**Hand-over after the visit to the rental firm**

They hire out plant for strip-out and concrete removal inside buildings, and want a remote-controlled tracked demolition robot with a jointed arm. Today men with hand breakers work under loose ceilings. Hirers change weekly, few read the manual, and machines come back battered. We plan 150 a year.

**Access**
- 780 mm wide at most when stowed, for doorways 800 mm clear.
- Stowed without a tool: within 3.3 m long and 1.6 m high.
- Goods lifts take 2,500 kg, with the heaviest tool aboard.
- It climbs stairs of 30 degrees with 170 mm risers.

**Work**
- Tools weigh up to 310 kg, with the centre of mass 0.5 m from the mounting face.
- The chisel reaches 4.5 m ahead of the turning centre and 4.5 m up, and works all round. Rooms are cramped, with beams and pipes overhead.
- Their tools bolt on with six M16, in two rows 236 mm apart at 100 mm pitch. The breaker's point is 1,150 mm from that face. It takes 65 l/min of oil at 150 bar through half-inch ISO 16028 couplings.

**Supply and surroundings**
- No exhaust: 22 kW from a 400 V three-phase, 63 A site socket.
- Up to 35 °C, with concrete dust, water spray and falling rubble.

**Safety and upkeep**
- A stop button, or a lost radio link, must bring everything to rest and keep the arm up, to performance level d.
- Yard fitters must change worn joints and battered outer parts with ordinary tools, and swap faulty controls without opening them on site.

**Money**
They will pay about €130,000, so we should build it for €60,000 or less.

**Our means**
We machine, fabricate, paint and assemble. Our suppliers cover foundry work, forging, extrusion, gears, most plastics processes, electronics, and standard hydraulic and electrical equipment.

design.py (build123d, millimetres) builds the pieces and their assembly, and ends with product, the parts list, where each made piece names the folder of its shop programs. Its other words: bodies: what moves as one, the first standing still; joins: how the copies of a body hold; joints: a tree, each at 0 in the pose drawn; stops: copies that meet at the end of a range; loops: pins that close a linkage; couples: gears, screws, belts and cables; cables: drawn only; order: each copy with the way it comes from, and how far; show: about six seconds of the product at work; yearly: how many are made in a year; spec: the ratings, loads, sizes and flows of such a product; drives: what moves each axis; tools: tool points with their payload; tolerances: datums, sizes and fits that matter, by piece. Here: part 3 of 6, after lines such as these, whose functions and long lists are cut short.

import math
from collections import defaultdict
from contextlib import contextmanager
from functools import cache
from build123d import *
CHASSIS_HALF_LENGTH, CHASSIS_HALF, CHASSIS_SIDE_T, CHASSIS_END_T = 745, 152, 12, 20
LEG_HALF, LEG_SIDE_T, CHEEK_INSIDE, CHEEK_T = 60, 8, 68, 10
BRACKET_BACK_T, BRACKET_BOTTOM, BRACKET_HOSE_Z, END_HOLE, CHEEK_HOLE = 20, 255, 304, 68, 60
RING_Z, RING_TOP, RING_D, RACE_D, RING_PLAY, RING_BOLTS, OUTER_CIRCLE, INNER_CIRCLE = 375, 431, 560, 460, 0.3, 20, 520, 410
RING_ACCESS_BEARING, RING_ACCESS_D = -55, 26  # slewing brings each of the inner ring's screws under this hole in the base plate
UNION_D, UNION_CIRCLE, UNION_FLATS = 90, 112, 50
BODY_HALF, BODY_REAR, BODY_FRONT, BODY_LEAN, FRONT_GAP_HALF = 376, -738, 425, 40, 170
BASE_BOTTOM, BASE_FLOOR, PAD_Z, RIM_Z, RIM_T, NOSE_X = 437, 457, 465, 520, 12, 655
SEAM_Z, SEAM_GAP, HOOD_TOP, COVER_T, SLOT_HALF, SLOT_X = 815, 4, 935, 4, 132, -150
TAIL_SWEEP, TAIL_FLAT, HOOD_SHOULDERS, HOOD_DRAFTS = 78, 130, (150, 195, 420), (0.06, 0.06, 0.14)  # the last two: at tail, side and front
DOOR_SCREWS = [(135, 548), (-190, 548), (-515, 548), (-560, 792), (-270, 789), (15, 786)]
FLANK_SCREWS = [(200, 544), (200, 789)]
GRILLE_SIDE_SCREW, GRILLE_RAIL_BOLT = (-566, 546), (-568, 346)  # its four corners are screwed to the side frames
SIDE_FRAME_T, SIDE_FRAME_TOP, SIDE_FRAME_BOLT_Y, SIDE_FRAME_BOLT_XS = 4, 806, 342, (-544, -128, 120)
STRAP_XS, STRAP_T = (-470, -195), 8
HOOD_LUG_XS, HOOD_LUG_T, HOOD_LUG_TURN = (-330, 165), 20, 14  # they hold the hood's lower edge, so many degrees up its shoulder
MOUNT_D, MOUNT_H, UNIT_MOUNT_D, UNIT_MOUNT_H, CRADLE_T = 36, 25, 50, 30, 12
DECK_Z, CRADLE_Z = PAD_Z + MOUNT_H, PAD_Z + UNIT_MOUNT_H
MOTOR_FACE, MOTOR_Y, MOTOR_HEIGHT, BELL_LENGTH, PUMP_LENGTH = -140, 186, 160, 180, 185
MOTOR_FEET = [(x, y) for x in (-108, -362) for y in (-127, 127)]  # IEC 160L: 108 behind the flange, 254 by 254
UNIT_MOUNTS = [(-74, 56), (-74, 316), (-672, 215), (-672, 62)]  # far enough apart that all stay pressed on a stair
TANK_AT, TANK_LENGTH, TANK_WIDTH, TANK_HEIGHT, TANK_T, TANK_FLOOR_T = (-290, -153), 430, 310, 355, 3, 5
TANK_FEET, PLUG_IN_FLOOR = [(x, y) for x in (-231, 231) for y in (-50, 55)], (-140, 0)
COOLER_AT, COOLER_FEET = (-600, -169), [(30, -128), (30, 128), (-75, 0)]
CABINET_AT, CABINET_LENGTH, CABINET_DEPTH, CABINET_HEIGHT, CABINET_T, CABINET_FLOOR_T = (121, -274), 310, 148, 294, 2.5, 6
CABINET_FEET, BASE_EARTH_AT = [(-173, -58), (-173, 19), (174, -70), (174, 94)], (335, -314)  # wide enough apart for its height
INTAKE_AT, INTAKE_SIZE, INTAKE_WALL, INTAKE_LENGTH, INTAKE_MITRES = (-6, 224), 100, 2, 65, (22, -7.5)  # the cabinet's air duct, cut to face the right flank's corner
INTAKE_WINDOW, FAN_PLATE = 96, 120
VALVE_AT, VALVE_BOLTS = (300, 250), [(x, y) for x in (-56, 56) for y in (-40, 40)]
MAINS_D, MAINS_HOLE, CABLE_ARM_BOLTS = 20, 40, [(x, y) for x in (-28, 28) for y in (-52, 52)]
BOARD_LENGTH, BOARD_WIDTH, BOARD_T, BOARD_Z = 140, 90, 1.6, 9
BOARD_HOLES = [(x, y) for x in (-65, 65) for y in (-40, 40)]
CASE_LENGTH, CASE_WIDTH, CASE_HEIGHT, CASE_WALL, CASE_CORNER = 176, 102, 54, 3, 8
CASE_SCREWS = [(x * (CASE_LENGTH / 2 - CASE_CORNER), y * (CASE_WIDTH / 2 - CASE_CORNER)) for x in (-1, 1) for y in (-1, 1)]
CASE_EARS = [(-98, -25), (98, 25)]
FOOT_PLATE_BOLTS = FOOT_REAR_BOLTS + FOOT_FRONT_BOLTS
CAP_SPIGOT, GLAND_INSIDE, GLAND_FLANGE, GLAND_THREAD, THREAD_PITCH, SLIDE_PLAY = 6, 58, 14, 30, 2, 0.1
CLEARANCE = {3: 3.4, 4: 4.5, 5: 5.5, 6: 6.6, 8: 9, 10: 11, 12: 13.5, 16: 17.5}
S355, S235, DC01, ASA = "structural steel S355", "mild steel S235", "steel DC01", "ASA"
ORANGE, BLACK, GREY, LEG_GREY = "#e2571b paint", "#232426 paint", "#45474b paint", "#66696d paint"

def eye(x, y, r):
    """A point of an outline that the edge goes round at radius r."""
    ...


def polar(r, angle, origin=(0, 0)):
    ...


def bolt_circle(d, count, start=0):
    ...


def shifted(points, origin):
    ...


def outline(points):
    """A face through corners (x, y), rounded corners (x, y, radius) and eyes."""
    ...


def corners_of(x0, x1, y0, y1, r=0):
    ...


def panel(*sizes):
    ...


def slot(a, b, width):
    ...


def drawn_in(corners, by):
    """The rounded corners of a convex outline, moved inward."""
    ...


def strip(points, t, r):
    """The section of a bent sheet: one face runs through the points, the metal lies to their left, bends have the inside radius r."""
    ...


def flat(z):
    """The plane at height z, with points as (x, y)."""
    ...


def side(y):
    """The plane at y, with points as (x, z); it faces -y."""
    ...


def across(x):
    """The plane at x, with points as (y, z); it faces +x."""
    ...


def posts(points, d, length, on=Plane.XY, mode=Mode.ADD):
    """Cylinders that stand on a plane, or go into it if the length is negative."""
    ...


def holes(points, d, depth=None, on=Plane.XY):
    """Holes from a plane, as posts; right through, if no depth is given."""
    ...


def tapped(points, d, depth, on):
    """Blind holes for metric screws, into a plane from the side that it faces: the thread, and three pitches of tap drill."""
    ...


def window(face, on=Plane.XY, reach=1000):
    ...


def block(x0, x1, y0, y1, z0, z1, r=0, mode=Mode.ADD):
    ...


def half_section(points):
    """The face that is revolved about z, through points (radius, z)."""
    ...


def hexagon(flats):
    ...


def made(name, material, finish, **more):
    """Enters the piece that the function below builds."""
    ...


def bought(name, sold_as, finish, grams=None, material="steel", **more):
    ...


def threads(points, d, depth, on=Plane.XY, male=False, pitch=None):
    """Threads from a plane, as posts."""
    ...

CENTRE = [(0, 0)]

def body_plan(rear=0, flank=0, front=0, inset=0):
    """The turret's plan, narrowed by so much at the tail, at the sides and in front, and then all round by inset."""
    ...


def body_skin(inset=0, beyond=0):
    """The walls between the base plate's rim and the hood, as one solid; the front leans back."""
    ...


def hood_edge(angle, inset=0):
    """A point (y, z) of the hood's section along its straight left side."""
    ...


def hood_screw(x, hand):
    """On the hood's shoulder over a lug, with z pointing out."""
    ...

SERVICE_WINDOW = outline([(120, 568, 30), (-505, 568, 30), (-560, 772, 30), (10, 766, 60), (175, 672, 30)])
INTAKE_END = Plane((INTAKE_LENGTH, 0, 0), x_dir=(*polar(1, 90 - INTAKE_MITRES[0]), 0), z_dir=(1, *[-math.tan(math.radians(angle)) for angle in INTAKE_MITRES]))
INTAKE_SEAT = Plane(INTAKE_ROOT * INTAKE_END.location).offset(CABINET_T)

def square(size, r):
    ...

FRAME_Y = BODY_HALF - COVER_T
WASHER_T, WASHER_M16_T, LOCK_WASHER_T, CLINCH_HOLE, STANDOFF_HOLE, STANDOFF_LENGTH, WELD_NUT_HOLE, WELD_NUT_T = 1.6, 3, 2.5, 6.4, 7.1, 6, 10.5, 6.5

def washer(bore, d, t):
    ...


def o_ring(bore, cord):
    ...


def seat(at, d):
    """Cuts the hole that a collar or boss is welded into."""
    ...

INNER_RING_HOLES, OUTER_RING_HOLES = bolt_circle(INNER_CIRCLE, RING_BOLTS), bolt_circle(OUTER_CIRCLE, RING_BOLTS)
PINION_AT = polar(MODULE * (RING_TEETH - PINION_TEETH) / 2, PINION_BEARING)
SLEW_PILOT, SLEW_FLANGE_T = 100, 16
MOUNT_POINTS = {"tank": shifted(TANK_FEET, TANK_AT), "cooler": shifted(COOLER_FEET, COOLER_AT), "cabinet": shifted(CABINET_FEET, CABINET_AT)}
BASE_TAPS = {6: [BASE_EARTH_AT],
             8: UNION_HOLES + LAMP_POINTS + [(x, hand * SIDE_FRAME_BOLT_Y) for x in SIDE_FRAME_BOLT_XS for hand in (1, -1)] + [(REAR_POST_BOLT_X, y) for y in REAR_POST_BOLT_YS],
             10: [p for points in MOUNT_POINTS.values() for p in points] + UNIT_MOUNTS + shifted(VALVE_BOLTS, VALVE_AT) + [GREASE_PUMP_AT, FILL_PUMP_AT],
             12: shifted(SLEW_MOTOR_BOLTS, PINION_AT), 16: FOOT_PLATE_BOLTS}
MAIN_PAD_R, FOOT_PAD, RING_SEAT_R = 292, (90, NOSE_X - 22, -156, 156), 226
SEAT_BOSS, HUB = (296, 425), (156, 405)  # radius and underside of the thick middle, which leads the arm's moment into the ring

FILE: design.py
SMALL_PADS = [p for points in BASE_TAPS.values() for p in points if math.hypot(*p) > MAIN_PAD_R - 20 and p not in FOOT_PLATE_BOLTS + UNIT_MOUNTS]
LARGE_PADS, RING_ACCESS_AT = UNIT_MOUNTS[1:], polar(INNER_CIRCLE / 2, RING_ACCESS_BEARING)
SMALL_PAD_D, DRAIN_D, WELL_D, CAST_STOCK, PILOT_BOTTOM = 36, 8, 50, 3, 440
DRAINS = [(-620, 20), (-620, 250), (-520, -290), (-250, 300), (-250, -290), (565, 205), (565, -205), (200, -320)]
BASE_BORES = [((0, 0), UNION_D + 0.2), (PINION_AT, SLEW_PILOT)]


def tap_depth(at, d):
    """Of a blind thread in the base plate; the others go right through."""
    return {6: 10, 8: 16, 10: 17, 12: 23, 16: 28}[d] if d == 6 or math.hypot(*at) < RING_SEAT_R - 10 else None


def floor_plan(inset):
    left = [(NOSE_X, 175, 50), (520, 300, 80), (BODY_FRONT - 30, BODY_HALF, 150), (BODY_REAR + TAIL_SWEEP, BODY_HALF, 100), (BODY_REAR, TAIL_FLAT, 250)]
    return outline(drawn_in(left + [(x, -y, r) for x, y, r in left[::-1]], inset))


def base_casting(stock=0):
    """Floor, rim and pads, with draft from the top of the floor; stock lies on the faces that are machined."""
    top, (boss_r, boss_z), (hub_r, hub_z) = PAD_Z + stock, SEAT_BOSS, HUB
    with BuildPart() as rim:
        loft([flat(z) * body_plan(inset=by) for z, by in ((BASE_FLOOR, -RIM_T), (RIM_Z - 5, 2 - RIM_T), (RIM_Z, 6 - RIM_T))], ruled=True)
        loft([flat(z) * body_plan(inset=by) for z, by in ((BASE_FLOOR, 8), (BASE_FLOOR + 6, 2), (RIM_Z, 0))], ruled=True, mode=Mode.SUBTRACT)
        extrude(across(300) * outline([(-FRONT_GAP_HALF, BASE_FLOOR - 1), (FRONT_GAP_HALF, BASE_FLOOR - 1), (FRONT_GAP_HALF + 14, RIM_Z + 1), (-FRONT_GAP_HALF - 14, RIM_Z + 1)]), amount=200, mode=Mode.SUBTRACT)
    with BuildPart() as casting:
        loft([flat(z) * floor_plan(by) for z, by in ((BASE_BOTTOM, 0), (BASE_FLOOR - 8, 1 - RIM_T), (BASE_FLOOR, -RIM_T))], ruled=True)
        add(rim.part)
        revolve(half_section([(0, BASE_BOTTOM), (0, hub_z), (hub_r, hub_z), (hub_r + 8, boss_z, 10), (boss_r, boss_z), (boss_r + 6, BASE_BOTTOM)]), Axis.Z)
        add([Solid.make_cone(r + 4, r + 4 - (top - BASE_FLOOR) / 2, top - BASE_FLOOR, Plane((*p, BASE_FLOOR))) for p, r in [((0, 0), MAIN_PAD_R), *[(p, SMALL_PAD_D / 2) for p in SMALL_PADS], *[(p, UNIT_MOUNT_D / 2) for p in LARGE_PADS]]])
        loft([flat(z) * panel(FOOT_PAD[0] - by, FOOT_PAD[1] + by, FOOT_PAD[2] - by, FOOT_PAD[3] + by, 20 + by) for z, by in ((BASE_FLOOR, 4), (top, -stock / 2))], ruled=True)
        for at, d in BASE_BORES:
            r = d / 2 - CAST_STOCK
            cored = [(0, hub_z), (r + 6, hub_z), (r + 4.5, PILOT_BOTTOM), (r, PILOT_BOTTOM), (r - 1.5, BASE_FLOOR), (r - 0.9, top), (0, top)]
            add(Pos(*at) * Solid.revolve(half_section(cored), 360, Axis.Z), mode=Mode.SUBTRACT)
        add(Solid.make_cone(WELL_D / 2 + 1, WELL_D / 2, BASE_FLOOR - BASE_BOTTOM, Plane((*shifted([PLUG_IN_FLOOR], TANK_AT)[0], BASE_BOTTOM))), mode=Mode.SUBTRACT)  # under the tank's plug
    return casting.part


@made("Base plate", "ductile iron", BLACK)
def make_base_plate():
    with BuildPart() as base:
        add(base_casting())
        revolve(Plane.XZ * panel(RING_SEAT_R, (RING_D + RING_PLAY) / 2, RING_TOP - 10, RING_TOP), Axis.Z, mode=Mode.SUBTRACT)  # seat of the slewing ring
        for at, d in BASE_BORES:
            holes([at], d)
        holes(OUTER_RING_HOLES, 16)
        holes(DRAINS, DRAIN_D)
        holes([RING_ACCESS_AT], RING_ACCESS_D)
        for d, points in BASE_TAPS.items():
            if through := [p for p in points if not tap_depth(p, d)]:
                holes(through, d)
            if deep := [p for p in points if tap_depth(p, d)]:
                tapped(deep, d, tap_depth(deep[0], d), flat(PAD_Z))
    return base.part


@bought("Access plug", "ribbed plug for a 26 mm hole", "black rubber", 6, "rubber NBR")
def make_access_plug():
    with BuildPart() as plug:
        revolve(half_section([(0, -12), (RING_ACCESS_D / 2 - 1, -12), (RING_ACCESS_D / 2 + 0.3, -10), (RING_ACCESS_D / 2 + 0.3, 0), (RING_ACCESS_D / 2 + 2, 0), (RING_ACCESS_D / 2 + 2, 3), (0, 3)]), Axis.Z)
    return plug.part


# ---------------------------------------------------------------- Power unit: z along the shaft from the motor's flange, y up

MOTOR = "high-output induction motor 22 kW 400 V 44 A, 1465 rpm, IEC 160L B35 with FF300 flange and shaft 42 x 110, thermistor"
MOTOR_LENGTH, MOTOR_R, MOTOR_FOOT_T, FLANGE_HOLES, PUMP_HOLES = 515, 157, 18, bolt_circle(300, 4, 45), [(0, -73), (0, 73)]
SHAFT_D, SHAFT_END, PUMP_SHAFT_END, PUMP_END = 42, 110, BELL_LENGTH - 46, BELL_LENGTH + PUMP_LENGTH  # IEC 60072, and SAE J744 B-B
KEY_TOP, COUPLING_HUB_R, COUPLING_SCREW_Z = 24, 35, 82
TERMINAL_BOX, PUMP_OUTLET = (55, 215, -260, -125), (104, 12, PUMP_END - 62)  # half width, top and ends; the mouth of the pump's elbow
MOTOR_FLANGE_T, MOTOR_FLANGE_HOLE, BELL_FLANGE_T = 20, 18.5, 18  # IEC 60072: an FF flange has plain holes
MOTOR_BOLTS = shifted(MOTOR_FEET, (MOTOR_FACE, MOTOR_Y))


@bought("Motor", MOTOR, "#2f4f75 paint", 128000, "cast iron")
def make_motor():
    half, top, rear, front = TERMINAL_BOX
    with BuildPart() as motor:
        revolve(half_section([(0, 0), (110, 0), (110, 5), (125, 5), (125, 0), (175, 0), (175, -MOTOR_FLANGE_T), (128, -MOTOR_FLANGE_T), (128, -60), (139, -65), (139, -395), (MOTOR_R, -398), (MOTOR_R, 30 - MOTOR_LENGTH),
                              (MOTOR_R - 30, -MOTOR_LENGTH), (0, -MOTOR_LENGTH)]), Axis.Z)
        extrude([flat(-390) * Rot(0, 0, angle) * panel(135, MOTOR_R, -2.5, 2.5) for angle in range(-36, 217, 12)], amount=325)
        for x in {y for _, y in MOTOR_FEET}:
            block(x - 28, x + 28, -MOTOR_HEIGHT, MOTOR_FOOT_T - MOTOR_HEIGHT, -387, -83)
            block(x * 0.68 - 22, x * 0.68 + 22, -MOTOR_HEIGHT, -85, -387, -83)
        block(-half, half, 125, top, rear, front, 8)
        holes([(y, x) for x, y in MOTOR_FEET], 14.5, -30, side(-MOTOR_HEIGHT - 1))
        holes(FLANGE_HOLES, MOTOR_FLANGE_HOLE, -MOTOR_FLANGE_T)
        holes(CENTRE, 45, -470, flat(5))
        holes(CENTRE, 170, -270, flat(-90))
    return motor.part


@bought("Motor rotor", MOTOR, "steel", 42000)
def make_motor_rotor():
    """With its parallel key DIN 6885 12 x 8."""
    with BuildPart() as rotor:
        revolve(half_section([(0, -460), (22.47, -460), (22.47, -359.8), (84.4, -359.8), (84.4, -90.2), (22.47, -90.2), (22.47, 0), (SHAFT_D / 2, 0), (SHAFT_D / 2, SHAFT_END), (0, SHAFT_END)]), Axis.Z)
        block(16, KEY_TOP, -6, 6, 10, SHAFT_END - 10)
    return rotor.part


@bought("Coupling", "jaw coupling size 38, bores 42 and 25.4 with keyways, 325 Nm", "steel", 2600,
        threads=threads([(0, COUPLING_SCREW_Z)], 8, COUPLING_HUB_R - KEY_TOP - 0.3, across(KEY_TOP + 0.3)))
def make_coupling():
    """A set screw in its hub bears on the motor's key, and holds it along the shaft."""
    start, end = SHAFT_END - 45, PUMP_SHAFT_END + 35
    with BuildPart() as coupling:
        revolve(half_section([(SHAFT_D / 2 + 0.02, start), (COUPLING_HUB_R, start), (COUPLING_HUB_R, SHAFT_END - 10), (40, SHAFT_END - 8), (40, PUMP_SHAFT_END + 8), (33, PUMP_SHAFT_END + 10), (33, end), (12.72, end),
                              (12.72, PUMP_SHAFT_END - 1), (0, PUMP_SHAFT_END - 1), (0, SHAFT_END + 1), (SHAFT_D / 2 + 0.02, SHAFT_END + 1)]), Axis.Z)
        block(0, KEY_TOP + 0.3, -6.02, 6.02, start, SHAFT_END + 1, mode=Mode.SUBTRACT)
        holes([(0, COUPLING_SCREW_Z)], 8, COUPLING_HUB_R, Plane.YZ)
        block(0, 15.7, -3.2, 3.2, PUMP_SHAFT_END - 1, end, mode=Mode.SUBTRACT)
    return coupling.part


@bought("Bell housing", "bell housing, IEC FF300 to SAE B two-bolt", "aluminium", 5200, "aluminium A356", threads=threads(PUMP_HOLES, 12, -20, flat(BELL_LENGTH)))
def make_bell_housing():
    with BuildPart() as bell:
        revolve(half_section([(125.03, 0), (175, 0), (175, BELL_FLANGE_T), (130, BELL_FLANGE_T), (108, 70), (92, BELL_LENGTH - 20), (90, BELL_LENGTH), (50.8, BELL_LENGTH), (50.8, BELL_LENGTH - 20), (84, BELL_LENGTH - 20),
                              (100, 68), (125.03, 8)]), Axis.Z)
        holes(FLANGE_HOLES, CLEARANCE[16])
        holes(PUMP_HOLES, 12, -20, flat(BELL_LENGTH))
    return bell.part


PUMP = "axial piston pump 52 cm3, load sensing with power limiter, 75 l/min, 250 bar, SAE B two-bolt, side ports, with inlet and outlet elbows"
PUMP_INLET, INLET_LENGTH = Pos(-64, 0, BELL_LENGTH + 62) * Rot(0, -120, 0), 36


@bought("Pump", PUMP, BLACK, 20000, "cast iron")
def make_pump():
    x, y, z = PUMP_OUTLET
    with BuildPart() as pump:
        extrude(flat(BELL_LENGTH) * outline([eye(0, -73, 15), eye(60, 0, 4), eye(0, 73, 15), eye(-60, 0, 4)]), amount=14)
        revolve(half_section([(0, -9), (50.77, -9), (50.77, 14), (56, 20), (56, 150), (0, 150)]).moved(Pos(0, 0, BELL_LENGTH)), Axis.Z)
        block(-64, 64, -52, 52, BELL_LENGTH + 35, PUMP_END - 55, 20)
        block(-54, 54, -58, 58, PUMP_END - 55, PUMP_END, 10)
        block(14, 44, 58, 92, PUMP_END - 85, PUMP_END - 10, 4)  # regulator of pressure, flow and power
        block(-72, -60, -30, 30, PUMP_INLET.position.Z - 27, PUMP_INLET.position.Z + 27, 4)
        posts(CENTRE, SUCTION_THREAD, INLET_LENGTH, Plane(PUMP_INLET))
        block(54, x + 16, y - 16, y + 16, z + 16, z + 48, 4)
        extrude(flat(z) * Pos(x, y) * hexagon(27), amount=16)
        holes(PUMP_HOLES, CLEARANCE[12], 14, flat(BELL_LENGTH))
        holes(CENTRE, 30, 150, flat(BELL_LENGTH - 9))
    return pump.part


@bought("Pump shaft", PUMP, "steel", 1000)
def make_pump_shaft():
    shoulder, end = PUMP_SHAFT_END + 35, BELL_LENGTH + 140.8
    with BuildPart() as shaft:
        revolve(half_section([(0, PUMP_SHAFT_END), (12.7, PUMP_SHAFT_END), (12.7, shoulder), (14.97, shoulder), (14.97, end), (0, end)]), Axis.Z)
        block(8, 15.5, -3.18, 3.18, PUMP_SHAFT_END + 2, shoulder - 2)
    return shaft.part


@made("Motor cradle", S355, BLACK)
def make_motor_cradle():
    """Carries motor and pump on four mounts; the motor's flange hangs through its window."""
    edge = UNIT_MOUNT_D / 2 + 2
    with BuildPart() as plate:
        extrude(outline([*[eye(*p, edge) for p in UNIT_MOUNTS[:2]], (MOTOR_BOLTS[-1][0] - 40, UNIT_MOUNTS[1][1] + edge, 30), *[eye(*p, edge) for p in UNIT_MOUNTS[2:]]]), amount=CRADLE_T)
        window(panel(MOTOR_FACE - 410, MOTOR_FACE + 30, MOTOR_Y - 80, MOTOR_Y + 80, 12))
        holes(MOTOR_BOLTS, CLEARANCE[12])
        holes(UNIT_MOUNTS, CLEARANCE[10])
    return plate.part


def bobbin(d, h):
    with BuildPart() as mount:
        revolve(half_section([(0, -14), (5, -14), (5, 0), (d / 2, 0), (d / 2, 3), (d / 2 - 3, h / 2, 14), (d / 2, h - 3), (d / 2, h), (5, h), (5, h - 15), (0, h - 15)]), Axis.Z)
    return mount.part


@bought("Rubber mount", "bobbin mount 36x25, M10 stud and M10 nut", "black rubber", 75, threads=threads(CENTRE, 10, -14, male=True) + threads(CENTRE, 10, -15, flat(MOUNT_H)))
def make_rubber_mount():
    return bobbin(MOUNT_D, MOUNT_H)


@bought("Cabinet mount", "fail-safe mount 36x25 with interlocked steel parts, 0.8 kN, M10 stud and M10 nut", "black rubber", 110,
        threads=threads(CENTRE, 10, -14, male=True) + threads(CENTRE, 10, -15, flat(MOUNT_H)))
def make_cabinet_mount():
    return bobbin(MOUNT_D, MOUNT_H)


@bought("Unit mount", "fail-safe mount 50x30 with interlocked steel parts, 1.5 kN, M10 stud and M10 nut", "black rubber", 190,
        threads=threads(CENTRE, 10, -14, male=True) + threads(CENTRE, 10, -15, flat(UNIT_MOUNT_H)))
def make_unit_mount():
    return bobbin(UNIT_MOUNT_D, UNIT_MOUNT_H)


# ---------------------------------------------------------------- Tank of 43 litres, filled to 35, cooler and valves

TANK_SHOULDER, FILTER_AT, BREATHER_AT, FILTER_BOLTS = 45, (-65, -40), (38, -75), [(0, -48), (0, 48)]  # filter, breather and sensor all come out under the right hood
SUCTION_AT, GAUGE_AT, LEAK_OIL_AT = (100, 135), (20, 275), (110, 235)
SENSOR_AT, FLOAT_Z, SENSOR_TIP_Z = (10, -15), 170, 60  # in the middle, where the oil stays 237 deep with all rods out, on a stair too
RETURN_D, RETURN_FLATS = 34, 41  # hose of 25 bore, on ports G1
DIP_D, DIP_WALL, DIP_RUNS, DIP_ANGLE, DIP_BEND, BAFFLE_Y = 48, 2.5, (20, 115), 40, 100, 64


def tank_section(inset=0):
    half, top = TANK_WIDTH / 2 - inset, TANK_HEIGHT - inset
    cut = TANK_SHOULDER - inset * math.tan(math.radians(22.5)) * math.sqrt(2)
    return [(half, 0), (half, top - cut), (half - cut, top), (cut - half, top), (-half, top - cut), (-half, 0)]


@made("Tank shell", S235, BLACK)
def make_tank_shell():
    with BuildPart() as shell:
        extrude(across(-TANK_LENGTH / 2) * strip(tank_section(), TANK_T, 4), amount=TANK_LENGTH, dir=(1, 0, 0))
        holes([FILTER_AT], 68)
        seat([BREATHER_AT, SENSOR_AT], SOCKET_SPIGOT)
    return shell.part


@made("Tank rear", S235, BLACK)
def make_tank_rear():
    with BuildPart() as plate:
        extrude(outline([(y, z, 4 * (z > 0)) for y, z in tank_section(TANK_T)]), amount=TANK_T)
    return plate.part


@made("Tank front", S235, BLACK)
def make_tank_front():
    with BuildPart() as plate:
        add(make_tank_rear())
        seat([GAUGE_AT, LEAK_OIL_AT], SOCKET_SPIGOT)
        seat([SUCTION_AT], SUCTION_SPIGOT)
    return plate.part


@made("Tank floor", S235, BLACK)
def make_tank_floor():
    half, foot = TANK_LENGTH / 2 + 2, TANK_FEET[-1][0] + 14
    left = [(-foot, 72, 8), (-half, 72, 0), (-half, TANK_WIDTH / 2 + 4, 0), (half, TANK_WIDTH / 2 + 4, 0), (half, 72, 0), (foot, 72, 8)]
    with BuildPart() as plate:
        extrude(outline(left + [(x, -y, r) for x, y, r in left[::-1]]), amount=TANK_FLOOR_T)
        holes(TANK_FEET, CLEARANCE[10])
        seat([PLUG_IN_FLOOR], SOCKET_SPIGOT)
    return plate.part


TANK_THREAD, TANK_PITCH, SOCKET_D, SOCKET_SPIGOT = 20.96, 1.814, 38, 30  # G1/2
SUCTION_THREAD, SUCTION_D, SUCTION_SPIGOT, SUCTION_SUNK = 42, 60, 52, 12  # port ISO 9974 M42x2
SOCKET_HEIGHT, FILTER_RING_T, FILTER_SEAL = 10, 12, (68, 2.5)
TANK_STUD = threads(CENTRE, TANK_THREAD, -14, male=True, pitch=TANK_PITCH)


def socket(thread, d, spigot, sunk):
    with BuildPart() as part:
        revolve(half_section([(thread / 2, -sunk), (spigot / 2, -sunk), (spigot / 2, 0), (d / 2, 0), (d / 2, SOCKET_HEIGHT), (thread / 2, SOCKET_HEIGHT)]), Axis.Z)
    return part.part


@made("Tank socket", S235, BLACK)
def make_tank_socket():
    return socket(TANK_THREAD, SOCKET_D, SOCKET_SPIGOT, TANK_FLOOR_T)


@made("Suction socket", S235, BLACK)
def make_suction_socket():
    return socket(SUCTION_THREAD, SUCTION_D, SUCTION_SPIGOT, SUCTION_SUNK)


@made("Dip pipe", S235, "steel")
def make_dip_pipe():
    """Draws from the middle of the tank's floor, which stays under oil on a stair. It starts at the socket, along -x."""
    knee = (-DIP_RUNS[0] - DIP_BEND * math.tan(math.radians(DIP_ANGLE / 2)), 0)
    with BuildPart() as pipe:
        with BuildLine(Plane.XZ) as way:
            FilletPolyline((0, 0), knee, polar(DIP_RUNS[1] - knee[0] - DIP_RUNS[0], 180 + DIP_ANGLE, knee), radius=DIP_BEND)
        with BuildSketch(Plane.YZ):
            Circle(DIP_D / 2)
            Circle(DIP_D / 2 - DIP_WALL, mode=Mode.SUBTRACT)
        sweep(path=way.line)
    return pipe.part


@made("Tank baffle", S235, "steel")
def make_tank_baffle():
    """Stands between the return filter and the dip pipe."""
    with BuildPart() as plate:
        extrude(outline([(-130, 0), (200, 0), (200, 180, 15), (-130, 180, 15)]), amount=TANK_T)
    return plate.part


@made("Filter flange", S235, BLACK)
def make_filter_flange():
    with BuildPart() as flange:
        extrude(outline([eye(*FILTER_BOLTS[0], 14), eye(8, 0, 40), eye(*FILTER_BOLTS[1], 14), eye(-8, 0, 40)]), amount=FILTER_RING_T)
        holes(CENTRE, 66)
        holes(FILTER_BOLTS, 8)
    return flange.part


@bought("Return filter", "tank-top return filter 10 micron, 100 l/min, port G1, with screw cap and blockage switch", "aluminium", 1400, "aluminium A356")
def make_return_filter():
    with BuildPart() as part:
        extrude(slot(*FILTER_BOLTS, 26), amount=10)
        revolve(half_section([(0, -220), (28, -220), (32, -214), (32, 0), (39, 0), (39, 36), (32, 44), (0, 44)]), Axis.Z)
        revolve(Plane.XZ * panel(FILTER_SEAL[0] / 2 - 0.3, FILTER_SEAL[0] / 2 + 2.9, 0, 2), Axis.Z, mode=Mode.SUBTRACT)
        extrude(across(-28) * Pos(0, 23) * hexagon(RETURN_FLATS), amount=-28)
        extrude(flat(44) * hexagon(27), amount=7)
        holes(FILTER_BOLTS, CLEARANCE[8])
    return part.part


@bought("Filter ring", "O-ring 68x2.5 NBR", "black rubber", 1.3, "rubber NBR")
def make_filter_ring():
    return o_ring(*FILTER_SEAL)


def tank_fitting(profile):
    """With a stud G1/2 and its captive seal, to ISO 1179-2."""
    with BuildPart() as part:
        extrude(hexagon(27), amount=8)
        revolve(half_section([(0, -14), (TANK_THREAD / 2, -14), (TANK_THREAD / 2, 8), *profile, (0, profile[-1][1])]), Axis.Z)
    return part.part


@bought("Breather", "filler breather G1/2", "black plastic", 60, "PA6", threads=TANK_STUD)
def make_breather():
    return tank_fitting([(24, 8), (24, 34, 5)])


@bought("Level gauge", "sight glass G1/2", "brass", 50, "brass C360", threads=TANK_STUD)
def make_level_gauge():
    return tank_fitting([(11, 8), (9, 10)])


@bought("Oil sensor", "float switch on a stem with a temperature sensor in its tip, G1/2 with seal, 24 V", "brass", 220, "brass C360", threads=TANK_STUD)
def make_oil_sensor():
    floor = -TANK_HEIGHT - SOCKET_HEIGHT
    with BuildPart() as sensor:
        add(tank_fitting([(13, 8), (13, 22, 3)]))
        posts(CENTRE, 8, floor + SENSOR_TIP_Z)
        posts(CENTRE, 17.5, 26, flat(floor + FLOAT_Z - 13))
    return sensor.part


@bought("Drain plug", "magnetic drain plug G1/2 with seal", "zinc steel", 80, threads=TANK_STUD)
def make_drain_plug():
    return tank_fitting([(TANK_THREAD / 2 - 1, 9)])


@bought("Leak oil tee", "run tee G1/2 with seal, for two hoses", "zinc steel", 125, threads=TANK_STUD)
def make_leak_oil_tee():
    with BuildPart() as tee:
        add(tank_fitting([(11, 8), (11, 28)]))
        extrude(across(0) * Pos(0, 18) * hexagon(15), amount=18)
        holes(CENTRE, 10)
        holes([(0, 18)], 7, 18, Plane.YZ)
    return tee.part


SUCTION_KNEE = Pos(0, 0, 26) * Rot(0, 45, 0)


@bought("Suction elbow", "adjustable 45 degree elbow M42x2 with seal, for 32 mm suction hose", "zinc steel", 380, threads=threads(CENTRE, SUCTION_THREAD, -20, male=True, pitch=THREAD_PITCH))
def make_suction_elbow():
    with BuildPart() as elbow:
        with BuildLine(Plane.XZ) as way:
            FilletPolyline((0, -20), (0, SUCTION_KNEE.position.Z), polar(22, 45, (0, SUCTION_KNEE.position.Z)), radius=25)
        with BuildSketch(flat(-20)):
            Circle(SUCTION_THREAD / 2)
            Circle(16, mode=Mode.SUBTRACT)
        sweep(path=way.line)
        with BuildSketch():
            add(hexagon(50))
            Circle(18, mode=Mode.SUBTRACT)
        extrude(amount=12)
    return elbow.part


COOLER_PORTS, COOLER_HALF, COOLER_TOP, COOLER_BACK = [(-16, 100), (-16, -24)], 143, 312, -55
COOLER_ELBOW = (34, 60)  # reach and rise of its two elbows
DUCT_T, DUCT_HALF, DUCT_BOTTOM, DUCT_LAP, DUCT_SCREWS = 1.5, COOLER_HALF + 2.5, 38, 17, [(-46, y) for y in (-110, 0, 125)]
DUCT_EDGE = [(-129, 160), (-129, 103), (-111, 81), (-63, -160)]  # 4 mm or more inside the grille


def return_elbow():
    reach, rise = COOLER_ELBOW
    with BuildPart() as elbow:
        extrude(Rot(0, 0, 30) * hexagon(RETURN_FLATS), amount=14)
        posts(CENTRE, 32, rise)
        block(-17, 17, -17, 17, rise - 17, rise + 17, 8)
        posts([(0, rise)], 32, reach, Plane.YZ)
        extrude(across(reach) * Pos(0, rise) * hexagon(RETURN_FLATS), amount=-14)
    return elbow.part


@bought("Oil cooler", "oil cooler 8 kW with fan 24 V 110 W, and two elbows G1", "aluminium", 12500, "aluminium 3003-H14", threads=threads(DUCT_SCREWS, 6, -12, flat(COOLER_TOP)))
def make_oil_cooler():
    with BuildPart() as cooler:
        block(COOLER_BACK, COOLER_FEET[0][0] + 14, -COOLER_HALF, COOLER_HALF, 0, 5)
        extrude(slot(COOLER_FEET[-1], (-40, 0), 36), amount=5)
        block(COOLER_BACK, 0, -COOLER_HALF, COOLER_HALF, 5, 42, 4)
        block(COOLER_BACK, 0, -COOLER_HALF, COOLER_HALF, 275, COOLER_TOP, 4)
        block(-50, -5, -140, 140, 42, 275)
        for z in range(50, 270, 14):
            block(-51, -44, -132, 132, z, z + 7, mode=Mode.SUBTRACT)
        posts([(0, 160)], 222, 45, across(-5))
        holes([(0, 160)], 208, 12, across(28))
        posts([(0, 160)], 90, 30, across(25))
        for port in COOLER_PORTS:
            add(Pos(*port, COOLER_TOP) * return_elbow())
        holes(DUCT_SCREWS, 6, -12, flat(COOLER_TOP))
        holes(COOLER_FEET, CLEARANCE[10], 5)
    return cooler.part


@made("Cooler duct", S235, BLACK)
def make_cooler_duct():
    """Leads outside air from the grille to the cooler, and keeps it apart from the motor's."""
    walls, front = [(-DUCT_HALF - DUCT_T, COOLER_TOP), (DUCT_HALF, COOLER_TOP), (DUCT_HALF, DUCT_BOTTOM)], COOLER_BACK + DUCT_LAP
    with BuildPart() as duct:
        extrude(across(front) * strip(walls, DUCT_T, 2), amount=DUCT_EDGE[0][0] - front, dir=(1, 0, 0))
        extrude(outline([*DUCT_EDGE, (front, DUCT_EDGE[-1][1]), (front, DUCT_EDGE[0][1])]), amount=400, both=True, mode=Mode.INTERSECT)
        holes(DUCT_SCREWS, CLEARANCE[6])
    return duct.part


@made("Duct floor", S235, BLACK)
def make_duct_floor():
    """With the duct's narrow outer wall."""
    walls, front = [(DUCT_HALF, DUCT_BOTTOM + DUCT_T), (-DUCT_HALF, DUCT_BOTTOM + DUCT_T), (-DUCT_HALF, COOLER_TOP)], COOLER_BACK - 0.5
    with BuildPart() as plate:
        extrude(across(front) * strip(walls, DUCT_T, 2), amount=DUCT_EDGE[0][0] - front, dir=(1, 0, 0))
        extrude(outline([*DUCT_EDGE, (front, DUCT_EDGE[-1][1]), (front, DUCT_EDGE[0][1])]), amount=400, both=True, mode=Mode.INTERSECT)
    return plate.part


VALVE_SECTIONS, VALVE_PORT_XS, VALVE_RETURN = range(50, 279, 38), (-22, 22), (-47, 20, 274)  # the last: the mouth of its port G1


@bought("Arm valve", "proportional load-sensing valve block, 6 sections, inlet with pressure sensor and an unloading valve that is open without current, 13 coils 24 V 0.8 A, 250 bar", "zinc steel", 22000, "cast iron")
def make_arm_valve():
    with BuildPart() as valve:
        block(-68, 68, -52, 52, 0, 12, 8)
        block(-36, 36, -44, 44, 12, 300)
        for z in VALVE_SECTIONS:
            block(-42, 42, -50, 50, z - 18, z + 18, 4)
            posts([(x - 6, z) for x in (-17, 17)], 30, 34, side(84))
            extrude([side(-50) * Pos(x, z) * hexagon(22) for x in VALVE_PORT_XS], amount=14)
        extrude(across(VALVE_RETURN[0]) * Pos(*VALVE_RETURN[1:]) * hexagon(RETURN_FLATS), amount=15)
        posts([(16, -18)], 22, 30, flat(300))
        posts([(0, 22)], 30, 34, flat(300))  # coil of the unloading valve
        holes(VALVE_BOLTS, CLEARANCE[10])
    return valve.part


def small_pump(d, height):
    with BuildPart() as part:
        revolve(half_section([(0, -14), (5, -14), (5, 0), (20, 0), (20, 30), (d / 2 - 4, 34), (d / 2 - 4, 100), (d / 2, 104), (d / 2, height, 6), (0, height)]), Axis.Z)
    return part.part


@bought("Grease pump", "automatic grease pump for the breaker, 24 V 20 W", "red plastic", 2600, threads=threads(CENTRE, 10, -14, male=True))
def make_grease_pump():
    return small_pump(66, 270)


@bought("Fill pump", "oil filling pump 24 V 60 W with check valve", BLACK, 1900, threads=threads(CENTRE, 10, -14, male=True))
def make_fill_pump():
    return small_pump(56, 170)


# ---------------------------------------------------------------- Cabinet and control modules

CABINET_FOAM_T, DEVICE_Z, DEVICE_GAP, DEVICE_PLATE = 5, 172, 8, 80  # the last: half the height of a device's mounting plate
DEVICES = {"Power supply": (65, 124, 127), "Circuit breaker": (55, 132, 136), "Contactor": (55, 122, 120), "Soft starter": (45, 125, 106), "Safety relay": (22.5, 100, 115)}  # width, height, depth
DEVICE_PITCHES = [width + DEVICE_GAP for width, _, _ in DEVICES.values()]
DEVICE_X = {name: sum(DEVICE_PITCHES[:k]) + DEVICE_PITCHES[k] / 2 - sum(DEVICE_PITCHES) / 2 for k, name in enumerate(DEVICES)}
DEVICE_SCREW_ZS = (8 - DEVICE_PLATE, DEVICE_PLATE - 8)
DEVICE_SCREWS = [(x, DEVICE_Z + z) for x in DEVICE_X.values() for z in DEVICE_SCREW_ZS]
CABINET_OPENING = corners_of(15 - CABINET_LENGTH / 2, CABINET_LENGTH / 2 - 15, DEVICE_Z - DEVICE_PLATE - 3, DEVICE_Z + DEVICE_PLATE + 3, 3)
CABINET_LID = corners_of(-CABINET_LENGTH / 2, CABINET_LENGTH / 2, DEVICE_Z - DEVICE_PLATE - 25, DEVICE_Z + DEVICE_PLATE + 25, 5)
CABINET_LID_SCREWS = [(x, DEVICE_Z + z) for x in (-140, 0, 140) for z in (-DEVICE_PLATE - 14, DEVICE_PLATE + 14)]
HANDLE_AT, HANDLE_HOLE, SWITCH_WINDOW = (DEVICE_X["Circuit breaker"], DEVICE_Z), 22.5, 68
SWITCH_AT = (CABINET_AT[0] + HANDLE_AT[0], DECK_Z + CABINET_FLOOR_T + DEVICE_Z)
MAINS_EARTH_AT, MOTOR_EARTH_AT, BOND_AT = (-34, 0), (-84, -14), (180, 13)
MODULE_ON_CABINET, RADIO_AT, RADIO_SCREWS = (48, 51), (28, -35), [(-44, 0), (44, 0)]
CABINET_GLANDS, GLAND_HOLE = [(-86, 40), (-129, 24), (126, -30)], 32.5  # mains, motor and controls, in its roof
CONTROL_WIRES = [(x, y, d) for x, d in ((4.2, 7), (-4.2, 6)) for y in (4.2, -4.2)]  # turret module, slip ring, stop button and radio
OUTLET_Z, FILTER_CUTOUT, FILTER_FRAME, FILTER_FRAME_T, FAN_DEPTH = 56, 67, 90, 8, 40  # air comes in high in front, passes between the devices, and leaves low behind
FILTER_SCREWS = [(y, z) for y in (-39, 39) for z in (-39, 39)]


@made("Cabinet shell", S235, "light grey paint")
def make_cabinet_shell():
    x, y = CABINET_LENGTH / 2, CABINET_DEPTH / 2
    with BuildPart() as shell:
        extrude(strip([(x, CABINET_T - y), (x, y), (-x, y), (-x, CABINET_T - y)], CABINET_T, 2.5), amount=CABINET_HEIGHT)
        holes(DEVICE_SCREWS, CLINCH_HOLE, 10, side(y + 5))
        window(Pos(*INTAKE_AT) * square(INTAKE_SIZE - 12, 6), across(x), 10)
        window(Pos(0, OUTLET_Z) * square(FILTER_CUTOUT, 6), across(-x), 10)
        holes(shifted(FILTER_SCREWS, (0, OUTLET_Z)), CLINCH_HOLE, 10, across(-x - 5))
    return shell.part


@made("Intake duct", S235, "light grey paint")
def make_intake_duct():
    """Square tube, along x from the cabinet's front wall. It keeps the cooler's and the motor's warm air from the cabinet's fan."""
    with BuildPart() as duct:
        extrude(Plane.YZ * (square(INTAKE_SIZE, 2 * INTAKE_WALL) - square(INTAKE_SIZE - 2 * INTAKE_WALL, INTAKE_WALL)), amount=2 * INTAKE_LENGTH, dir=(1, 0, 0))
        split(bisect_by=INTAKE_END, keep=Keep.BOTTOM)
    return duct.part


@made("Fan plate", S235, "light grey paint")
def make_fan_plate():
    with BuildPart() as plate:
        extrude(square(FAN_PLATE, 10), amount=CABINET_T)
        window(square(FILTER_CUTOUT, 6))
        holes(FILTER_SCREWS, CLINCH_HOLE)
    return plate.part


@bought("Intake seal", "self-adhesive sealing strip 12 x 30, soft open-cell foam", "black rubber", 6, "foam")
def make_intake_seal():
    """Drawn as the flank presses it."""
    with BuildPart() as seal:
        extrude(square(FAN_PLATE, 10) - square(INTAKE_WINDOW, 8), amount=30)
        add(INTAKE_SEAT.location.inverse() * body_skin(COVER_T), mode=Mode.INTERSECT)
    return seal.part


@made("Cabinet front", S235, "light grey paint")
def make_cabinet_front():
    with BuildPart() as plate:
        extrude(panel(-CABINET_LENGTH / 2, CABINET_LENGTH / 2, 0, CABINET_HEIGHT), amount=CABINET_T)
        window(outline(CABINET_OPENING))
        holes(CABINET_LID_SCREWS, STANDOFF_HOLE)
    return plate.part

@made("Cabinet floor", S235, "light grey paint")
def make_cabinet_floor():
    (rear, _), (_, inner), (front, right), (_, left) = CABINET_FEET
    x, half, ear = CABINET_LENGTH / 2 + 2, CABINET_DEPTH / 2, 14
    with BuildPart() as plate:
        extrude(outline([(rear - ear, -half, 8), (front - 2 * ear, -half, 8), (front - ear, right - ear, 8), (front + ear, right - ear, 13), (front + ear, left + ear, 13), (front - ear, left + ear, 13),
                         (front - 3 * ear, half + 2, 8), (-x, half + 2), (-x, inner + ear), (rear - ear, inner + ear, 8)]), amount=CABINET_FLOOR_T)
        holes(CABINET_FEET, CLEARANCE[10])
        holes([BOND_AT], 6)
    return plate.part


@made("Cabinet roof", S235, "light grey paint")
def make_cabinet_roof():
    """It reaches out over the back wall to carry the module."""
    x, y, shelf = CABINET_LENGTH / 2 + 3, CABINET_DEPTH / 2, MODULE_ON_CABINET[1] + CASE_WIDTH / 2
    start = MODULE_ON_CABINET[0] - CASE_LENGTH / 2 - 3
    with BuildPart() as plate:
        extrude(outline([(-x, -y, 5), (x, -y, 5), (x, shelf, 5), (start, shelf, 5), (start, y + 3, 5), (-x, y + 3, 5)]), amount=CABINET_FLOOR_T)
        holes(shifted(CASE_EARS, MODULE_ON_CABINET) + shifted(RADIO_SCREWS, RADIO_AT) + [MAINS_EARTH_AT, MOTOR_EARTH_AT], 6)
        holes(CABINET_GLANDS, GLAND_HOLE)
    return plate.part


CABINET_GASKET = (CABINET_FOAM_T, CABINET_LID, CABINET_OPENING, CABINET_LID_SCREWS)
GASKET_HOLE = 7.5


def gasket(t, edge, opening, screws):
    """Closed-cell foam, stuck to a lid."""
    with BuildPart() as part:
        extrude(outline(edge), amount=t)
        window(outline(opening))
        holes(screws, GASKET_HOLE)
    return part.part


@made("Cabinet lid", S235, "light grey paint")
def make_cabinet_lid():
    with BuildPart() as plate:
        extrude(outline(CABINET_LID), amount=CABINET_T)
        holes(CABINET_LID_SCREWS, CLEARANCE[5])
        holes([HANDLE_AT], HANDLE_HOLE)
    return plate.part


@made("Cabinet gasket", "foam", "black rubber")
def make_cabinet_gasket():
    """The standoffs leave it 70% of its thickness."""
    return gasket(*CABINET_GASKET)


def device(name, socket=False):
    """Switchgear on its mounting plate, with a row of terminals at each end; z stands off the cabinet's wall."""
    width, height, depth = DEVICES[name]
    with BuildPart() as part:
        block(-width / 2, width / 2, -DEVICE_PLATE, DEVICE_PLATE, 0, 5, 3)
        block(-width / 2, width / 2, -height / 2, height / 2, 5, depth - 25, 2)
        block(-width / 2, width / 2, 22 - height / 2, height / 2 - 22, depth - 25, depth, 2)
        if socket:
            block(-3.1, 3.1, -3.1, 3.1, depth - 10, depth, mode=Mode.SUBTRACT)  # for the handle's shaft
        holes([(x * width, y * (height / 2 - 11)) for x in (-0.3, 0, 0.3) for y in (-1, 1)], min(7, width / 4), -5, flat(depth - 25))
        holes([(0, z) for z in DEVICE_SCREW_ZS], CLEARANCE[5])
    return part.part


@bought("Circuit breaker", "motor circuit breaker and main switch, 3 x 50 A 400 V", "white plastic", 1000, "PA6-GF30 V0")
def make_circuit_breaker():
    return device("Circuit breaker", socket=True)


@bought("Switch handle", "door-coupled rotary handle for the main switch, takes a padlock, resets a trip, IP65", "red plastic", 120, "PA6", threads=threads(CENTRE, 22, -10, male=True, pitch=1))
def make_switch_handle():
    with BuildPart() as handle:
        revolve(half_section([(0, -10), (11, -10), (11, 0), (SWITCH_WINDOW / 2 - 3, 0), (SWITCH_WINDOW / 2 - 3, 12, 3), (0, 12)]), Axis.Z)
        block(-7, 7, -28, 28, 12, 34, 6)
        block(-3, 3, -3, 3, -21, -10)
        holes([(16, 25)], 8, on=Plane.YZ)
    return handle.part


def vent(depth):
    """A louvred frame with its filter mat, outside the wall at z = 0."""
    with BuildPart() as part:
        block(-FILTER_FRAME / 2, FILTER_FRAME / 2, -FILTER_FRAME / 2, FILTER_FRAME / 2, 0, FILTER_FRAME_T, 4)
        block(0.5 - FILTER_CUTOUT / 2, FILTER_CUTOUT / 2 - 0.5, 0.5 - FILTER_CUTOUT / 2, FILTER_CUTOUT / 2 - 0.5, -depth, 0, 6)
        for x in range(-24, 25, 8):
            block(x - 2.5, x + 2.5, -28, 28, -depth, FILTER_FRAME_T, 2, Mode.SUBTRACT)
        holes(FILTER_SCREWS, CLEARANCE[5])
    return part.part


@bought("Filter fan", "cabinet fan with filter mat, IP54, 25 m3/h, 24 V 3 W", "grey plastic", 180, "PA6")
def make_filter_fan():
    return vent(FAN_DEPTH)


@bought("Outlet filter", "cabinet outlet with filter mat, IP54", "grey plastic", 60, "PA6")
def make_outlet_filter():
    return vent(12)


@bought("Contactor", "contactor 3 x 50 A 400 V with phase-order relay, coil 24 V", "grey plastic", 1300, "PA6-GF30 V0")
def make_contactor():
    return device("Contactor")


@bought("Soft starter", "soft starter 400 V, 50 A up to 50 C, with bypass, thermistor input and CAN", "dark grey plastic", 1200, "PA6-GF30 V0")
def make_soft_starter():
    return device("Soft starter")


@bought("Power supply", "power supply 400 V to 24 V, 20 A up to 60 C, fused", "aluminium", 1200, "aluminium 5052-H32")
def make_power_supply():
    return device("Power supply")


@bought("Safety relay", "two-channel safety relay 24 V, PL d, contacts 3 x 16 A", "yellow plastic", 250, "PA6-GF30 V0")
def make_safety_relay():
    return device("Safety relay")


@bought("Earth stud", "earth stud M6 with toothed lock washer, ring lug 10 mm2 and nut", "brass", 15, "brass C360", threads=threads(CENTRE, 6, -CABINET_FLOOR_T, male=True))
def make_earth_stud():
    with BuildPart() as stud:
        posts(CENTRE, 6, 15 + CABINET_FLOOR_T, flat(-CABINET_FLOOR_T))
        extrude([flat(z) * hexagon(10) for z in (0, 8)], amount=5)
        posts(CENTRE, 12, 3, flat(5))
        posts([(0, 6.5)], 6, -16, across(-4))
    return stud.part


GLAND_NUT_T, GLAND_STUD = 6, 14


def gland_body(wires):
    with BuildPart() as part:
        extrude(hexagon(35), amount=6)
        revolve(half_section([(0, -GLAND_STUD), (16, -GLAND_STUD), (16, 6), (17, 6), (17, 24, 5), (0, 24)]), Axis.Z)
        holes(CENTRE, 25, -GLAND_STUD)
        for x, y, d in wires:
            holes([(x, y)], d)
    return part.part


@bought("Cable gland", "cable gland M32, long thread, for 20 mm", "grey plastic", 40, "PA6", threads=threads(CENTRE, 32, -GLAND_STUD, male=True, pitch=1.5))
def make_cable_gland():
    return gland_body([(0, 0, MAINS_D)])


@bought("Control gland", "cable gland M32, long thread, with a seal for two cables of 7 and two of 6 mm", "grey plastic", 45, "PA6", threads=threads(CENTRE, 32, -GLAND_STUD, male=True, pitch=1.5))
def make_control_gland():
    return gland_body(CONTROL_WIRES)


@bought("Gland nut", "lock nut M32x1.5", "grey plastic", 8, "PA6", threads=threads(CENTRE, 32, GLAND_NUT_T, pitch=1.5))
def make_gland_nut():
    with BuildPart() as nut:
        extrude(hexagon(36), amount=GLAND_NUT_T)
        holes(CENTRE, 32)
    return nut.part


@bought("Radio module", "safety radio receiver 2.4 GHz, PL d, with CAN and two stop contacts that open on the console's stop or a lost link, 24 V 4 W", "black plastic", 320, "PA6")
def make_radio_module():
    with BuildPart() as radio:
        block(-52, 52, -28, 28, 0, 4, 6)
        block(-35, 35, -28, 28, 4, 32, 5)
        posts([(-20, 14)], 10, 26, flat(32))
        holes(RADIO_SCREWS, CLEARANCE[6])
    return radio.part


CASE_EAR_T, CASE_DRAFT, LID_GAP, MODULE_FOAM_T = 4, 0.4, 2, 3
CASE_PORT_D, CASE_PORT_Z, CASE_PORT_XS, PORT_WALL = 23.5, 36, (-57, -19, 19, 57), 3.2  # supply and CAN, valve harness, fan and sensors, pumps and arm; the last: across both drafts
CASE_PORTS = [(x, CASE_PORT_Z) for x in CASE_PORT_XS]
HEADER_XS, HEADER_Y, HEADER_HEIGHT = (-51, -17, 17, 52.5), 27.5, 10  # on the board, one for each socket
FOUR_WIRES = [(x, y, 4.5) for y in (-3, 3) for x in (-3, 3)]
PORT_WIRES = [[(-3, 0, 7), (4.5, 0, 4)], [(0, 0, 11)], FOUR_WIRES, FOUR_WIRES]  # place and diameter of the cables that leave each plug


def tower_cores():
    """The towers in the corners are hollow from below, so the lid's screws stay outside the sealed room."""
    r, top = CASE_CORNER - CASE_WALL, CASE_HEIGHT - CASE_WALL
    core = Solid.revolve(half_section([(0, 0), (r + CASE_DRAFT, 0), (r - CASE_DRAFT, top), (3.3, top), (3.2, top - 3), (0, top - 3)]), 360, Axis.Z)
    return [Pos(*p) * core for p in CASE_SCREWS]


def case_as_moulded():
    plan = lambda z, by: flat(z) * panel(by - CASE_LENGTH / 2, CASE_LENGTH / 2 - by, by - CASE_WIDTH / 2, CASE_WIDTH / 2 - by, CASE_CORNER - by)
    with BuildPart() as case:
        loft([plan(0, -CASE_DRAFT), plan(CASE_HEIGHT, CASE_DRAFT)], ruled=True)
        extrude([slot(p, (p[0] * 0.85, p[1]), 18) for p in CASE_EARS], amount=CASE_EAR_T)
        loft([plan(CASE_WALL, CASE_WALL + CASE_DRAFT), plan(CASE_HEIGHT, CASE_WALL - CASE_DRAFT)], ruled=True, mode=Mode.SUBTRACT)
        add([Solid.make_cone(CASE_CORNER - 0.3, CASE_CORNER - 1, CASE_HEIGHT, Plane((*p, 0))) for p in CASE_SCREWS] + [Solid.make_cone(3.5, 3.2, BOARD_Z, Plane((*p, 0))) for p in BOARD_HOLES])
        nooks = [edge for edge in edges() if edge.length > CASE_HEIGHT / 2 and abs(edge.tangent_at().Z) > 0.9 and edge.is_interior]
        fillet(nooks, CASE_WALL / 2)
        fillet(edges().filter_by_position(Axis.Z, CASE_WALL - 0.01, CASE_WALL + 0.01), CASE_WALL / 2 - 0.3)
        posts(CASE_SCREWS, 7, LID_GAP, flat(CASE_HEIGHT))
        add(tower_cores(), mode=Mode.SUBTRACT)
        holes(CASE_SCREWS, 2.8)
        holes(BOARD_HOLES, 2.3, -6.5, flat(BOARD_Z))
        holes(CASE_EARS, CLEARANCE[6])
    return case.part


@made("Module case", "PA6-GF30", "black plastic")
def make_module_case():
    with BuildPart() as case:
        add(case_as_moulded())
        holes(CASE_PORTS, CASE_PORT_D, 10, side(CASE_WIDTH / 2 + 5))
    return case.part


@made("Module lid", "PA6-GF30", "black plastic")
def make_module_lid():
    with BuildPart() as lid:
        block(-CASE_LENGTH / 2, CASE_LENGTH / 2, -CASE_WIDTH / 2, CASE_WIDTH / 2, 0, CASE_WALL, CASE_CORNER)
        for x in (-50, 0, 50):
            block(x - 1, x + 1, -40, 40, CASE_WALL, CASE_WALL + 2)
        holes(CASE_SCREWS, 4)
    return lid.part


def case_opening(rim=5, ear=2 * CASE_CORNER):
    x, y = CASE_LENGTH / 2, CASE_WIDTH / 2
    corner = [(x - rim, y - ear, 2), (x - ear, y - ear, 6), (x - ear, y - rim, 2)]
    upper = corner + [(-a, b, r) for a, b, r in corner[::-1]]
    return upper + [(a, -b, r) for a, b, r in upper[::-1]]


MODULE_GASKET = (MODULE_FOAM_T, corners_of(-CASE_LENGTH / 2, CASE_LENGTH / 2, -CASE_WIDTH / 2, CASE_WIDTH / 2, CASE_CORNER), case_opening(), CASE_SCREWS)


@made("Module gasket", "foam", "black rubber")
def make_module_gasket():
    """The posts on the towers leave it two thirds of its thickness."""
    return gasket(*MODULE_GASKET)


def grommet(hole, wall, wires):
    """Its groove takes a wall from z = 0 downward."""
    with BuildPart() as part:
        revolve(half_section([(0, -wall - 1.5), (hole / 2 + 1, -wall - 1.5), (hole / 2 + 1, -wall), (hole / 2, -wall), (hole / 2, 0), (hole / 2 + 2, 0), (hole / 2 + 1, 3), (0, 3)]), Axis.Z)
        for x, z, d in wires:
            holes([(x, -z)], d)
    return part.part


# Circular connectors M23, with z from the inside of the case's wall outward
M23, M23_BARREL, M23_BACK, M23_FACE, M23_KNEE, M23_TAIL, M23_NUT_T = 23, 20, 7, 9, 34, 40, 4
M23_RING = threads(CENTRE, M23, M23_BARREL - M23_FACE - 1, flat(M23_FACE + 1), pitch=1)


@bought("Module socket", "rear-wall socket M23, 19 poles of 8 A, IP67, with O-ring, key in one of eight places, and leads to a Micro-Fit plug", "zinc steel", 45, "brass C360",
        threads=threads(CENTRE, M23, M23_BARREL, male=True, pitch=1))
def make_module_socket():
    with BuildPart() as part:
        revolve(half_section([(0, -M23_BACK), (10, -M23_BACK), (10, -3), (14, -3), (14, 0), (M23 / 2, 0), (M23 / 2, M23_BARREL - 0.6), (M23 / 2 - 0.6, M23_BARREL), (9, M23_BARREL), (9, M23_FACE), (0, M23_FACE)]), Axis.Z)
        block(-1, 1, 7.5, 10, M23_FACE, M23_BARREL)
    return part.part


@bought("Socket nut", "slotted ring nut M23x1", "zinc steel", 7, "brass C360", threads=threads(CENTRE, M23, M23_NUT_T, pitch=1))
def make_socket_nut():
    with BuildPart() as nut:
        add(washer(M23, 29, M23_NUT_T))
        extrude([flat(M23_NUT_T - 2) * Rot(0, 0, turn) * panel(13, 15, -1.5, 1.5) for turn in (0, 180)], amount=2, mode=Mode.SUBTRACT)
    return nut.part


def plug_front(end):
    """The coupling ring, the keyed nose inside it, and the shell up to that z."""
    ring = M23_BARREL + 6
    with BuildPart() as part:
        revolve(half_section([(0, M23_FACE), (8.9, M23_FACE), (8.9, M23_BARREL + 0.5), (M23 / 2, M23_BARREL + 0.5), (M23 / 2, M23_FACE + 1), (13.5, M23_FACE + 1), (13.5, ring, 1), (11, ring), (11, end, 1), (0, end)]), Axis.Z)
        block(-1.1, 1.1, 7.3, 10, M23_FACE, M23_BARREL + 0.5, mode=Mode.SUBTRACT)
    return part.part


@bought("Angled plug", "angled plug M23, 19 poles, IP67, with a gland insert to suit its cables", "zinc steel", 110, "zinc", threads=M23_RING)
def make_angled_plug():
    with BuildPart() as plug:
        add(plug_front(M23_KNEE + 12))
        posts([(0, M23_KNEE)], 15, -M23_TAIL, side(0))
        posts([(0, M23_KNEE)], 21, -14, side(M23_TAIL - 14))
    return plug.part


@bought("Straight plug", "straight plug M23, 19 poles, IP67, with a gland insert to suit its cable", "zinc steel", 85, "zinc", threads=M23_RING)
def make_straight_plug():
    return plug_front(M23_BARREL + M23_TAIL)


@bought("Socket cap", "screw cap M23, IP67", "black plastic", 6, "PA6", threads=M23_RING)
def make_socket_cap():
    with BuildPart() as cap:
        revolve(half_section([(0, M23_BARREL), (M23 / 2, M23_BARREL), (M23 / 2, M23_FACE + 1), (13.5, M23_FACE + 1), (13.5, M23_BARREL + 3, 1.5), (0, M23_BARREL + 3)]), Axis.Z)
    return cap.part


@bought("Mains grommet", "cable grommet for a 40 mm hole", "black rubber", 8, "rubber EPDM")
def make_mains_grommet():
    return grommet(MAINS_HOLE, STRAP_T, [(0, 0, MAINS_HOLE - 6)])


@bought("End grommet", "open grommet for a 68 mm hole", "black rubber", 11, "rubber NBR")
def make_end_grommet():
    return grommet(END_HOLE, CHASSIS_END_T, [(0, 0, END_HOLE - 4)])


@bought("Cheek grommet", "open grommet for a 60 mm hole", "black rubber", 8, "rubber NBR")
def make_cheek_grommet():
    return grommet(CHEEK_HOLE, CHEEK_T, [(0, 0, CHEEK_HOLE - 4)])


@made("Valve board", "FR4", "green")
def make_valve_board():
    with BuildPart() as board:
        extrude(panel(-BOARD_LENGTH / 2, BOARD_LENGTH / 2, -BOARD_WIDTH / 2, BOARD_WIDTH / 2), amount=BOARD_T)
        holes(BOARD_HOLES, 3.2)
    return board.part


# ---------------------------------------------------------------- What carries the covers

STRAP_BOLT_Y, STRAP_HALF_WIDTH = 350, (62, 30)
STRAP_BOLTS = [(x + dx, STRAP_BOLT_Y) for x, half in zip(STRAP_XS, STRAP_HALF_WIDTH) for dx in (15 - half, half - 15)]
STRAP_TOP, LIP_NUTS = HOOD_TOP - COVER_T, STRAP_BOLTS + [GRILLE_RAIL_BOLT]
NARROW_LIP, CABINET_BAY = 22, (-75, -42, 560, 776)  # on the right the upper lip is narrow from the first x on, and the wall open from the second on between two heights


def side_frame(hand):
    lip, (lip_x, bay_x, bay_bottom, bay_top) = FRAME_Y - 44, CABINET_BAY
    with BuildPart() as frame:
        extrude(across(-580) * strip([(hand * y, z) for y, z in ((lip, PAD_Z), (FRAME_Y, PAD_Z), (FRAME_Y, SIDE_FRAME_TOP), (lip, SIDE_FRAME_TOP))][::hand], SIDE_FRAME_T, 4), amount=810, dir=(1, 0, 0))
        if hand == 1:
            window(SERVICE_WINDOW, Plane.XZ)
            holes(UNIT_MOUNTS[1:2], UNIT_MOUNT_D + 6, 20, flat(PAD_Z - 5))
        else:
            window(outline([(bay_x - 48, 568, 30), (-505, 568, 30), (-560, 772, 30), (bay_x - 48, 767, 30)]), Plane.XZ)
            window(panel(bay_x, 300, bay_bottom, bay_top, 6), Plane.XZ)  # the cabinet's lid comes straight off through here
            x, y = MOUNT_POINTS["cabinet"][0]
            window(slot((x, y), (x, 0), MOUNT_D + 6), flat(PAD_Z), 10)
            block(lip_x, 300, NARROW_LIP - FRAME_Y, 0, bay_top, SEAM_Z, 8, Mode.SUBTRACT)
        holes(DOOR_SCREWS + FLANK_SCREWS, WELD_NUT_HOLE, on=Plane.XZ)
        holes([(x, hand * SIDE_FRAME_BOLT_Y) for x in SIDE_FRAME_BOLT_XS], CLEARANCE[8], 20, flat(PAD_Z - 5))
        holes([GRILLE_SIDE_SCREW], CLEARANCE[8], on=Plane.XZ)
        holes([(x, hand * y) for x, y in LIP_NUTS], WELD_NUT_HOLE, -20, flat(SIDE_FRAME_TOP + 5))
        holes([(x, hand * SIDE_FRAME_BOLT_Y) for x in SIDE_FRAME_BOLT_XS if hand == 1 or x < lip_x], 18, -20, flat(SIDE_FRAME_TOP + 5))  # for the driver
    return frame.part


@made("Left side frame", S235, GREY)
def make_left_side_frame():
    return side_frame(1)


@made("Right side frame", S235, GREY)
def make_right_side_frame():
    return side_frame(-1)


def hood_lug_blank():
    """Its curved edge bears the hood's shoulder. It is drawn at x = 0 on the left."""
    low, middle, high = (hood_edge(HOOD_LUG_TURN + turn, COVER_T + 0.05) for turn in (-7, 0, 7))
    inner = FRAME_Y - NARROW_LIP
    with BuildPart() as part:
        with BuildSketch(across(-HOOD_LUG_T / 2)):
            with BuildLine():
                ThreePointArc(low, middle, high)
                Polyline(high, (inner, high.Y), (inner, SIDE_FRAME_TOP), (FRAME_Y - 2 * SIDE_FRAME_T, SIDE_FRAME_TOP), low)
            make_face()
        extrude(amount=HOOD_LUG_T)
    return part.part


@made("Hood lug", S235, GREY)
def make_hood_lug():
    """Stands on a side frame."""
    with BuildPart() as part:
        add(hood_lug_blank())
        holes(CENTRE, 8, -40, hood_screw(0, 1))
    return part.part
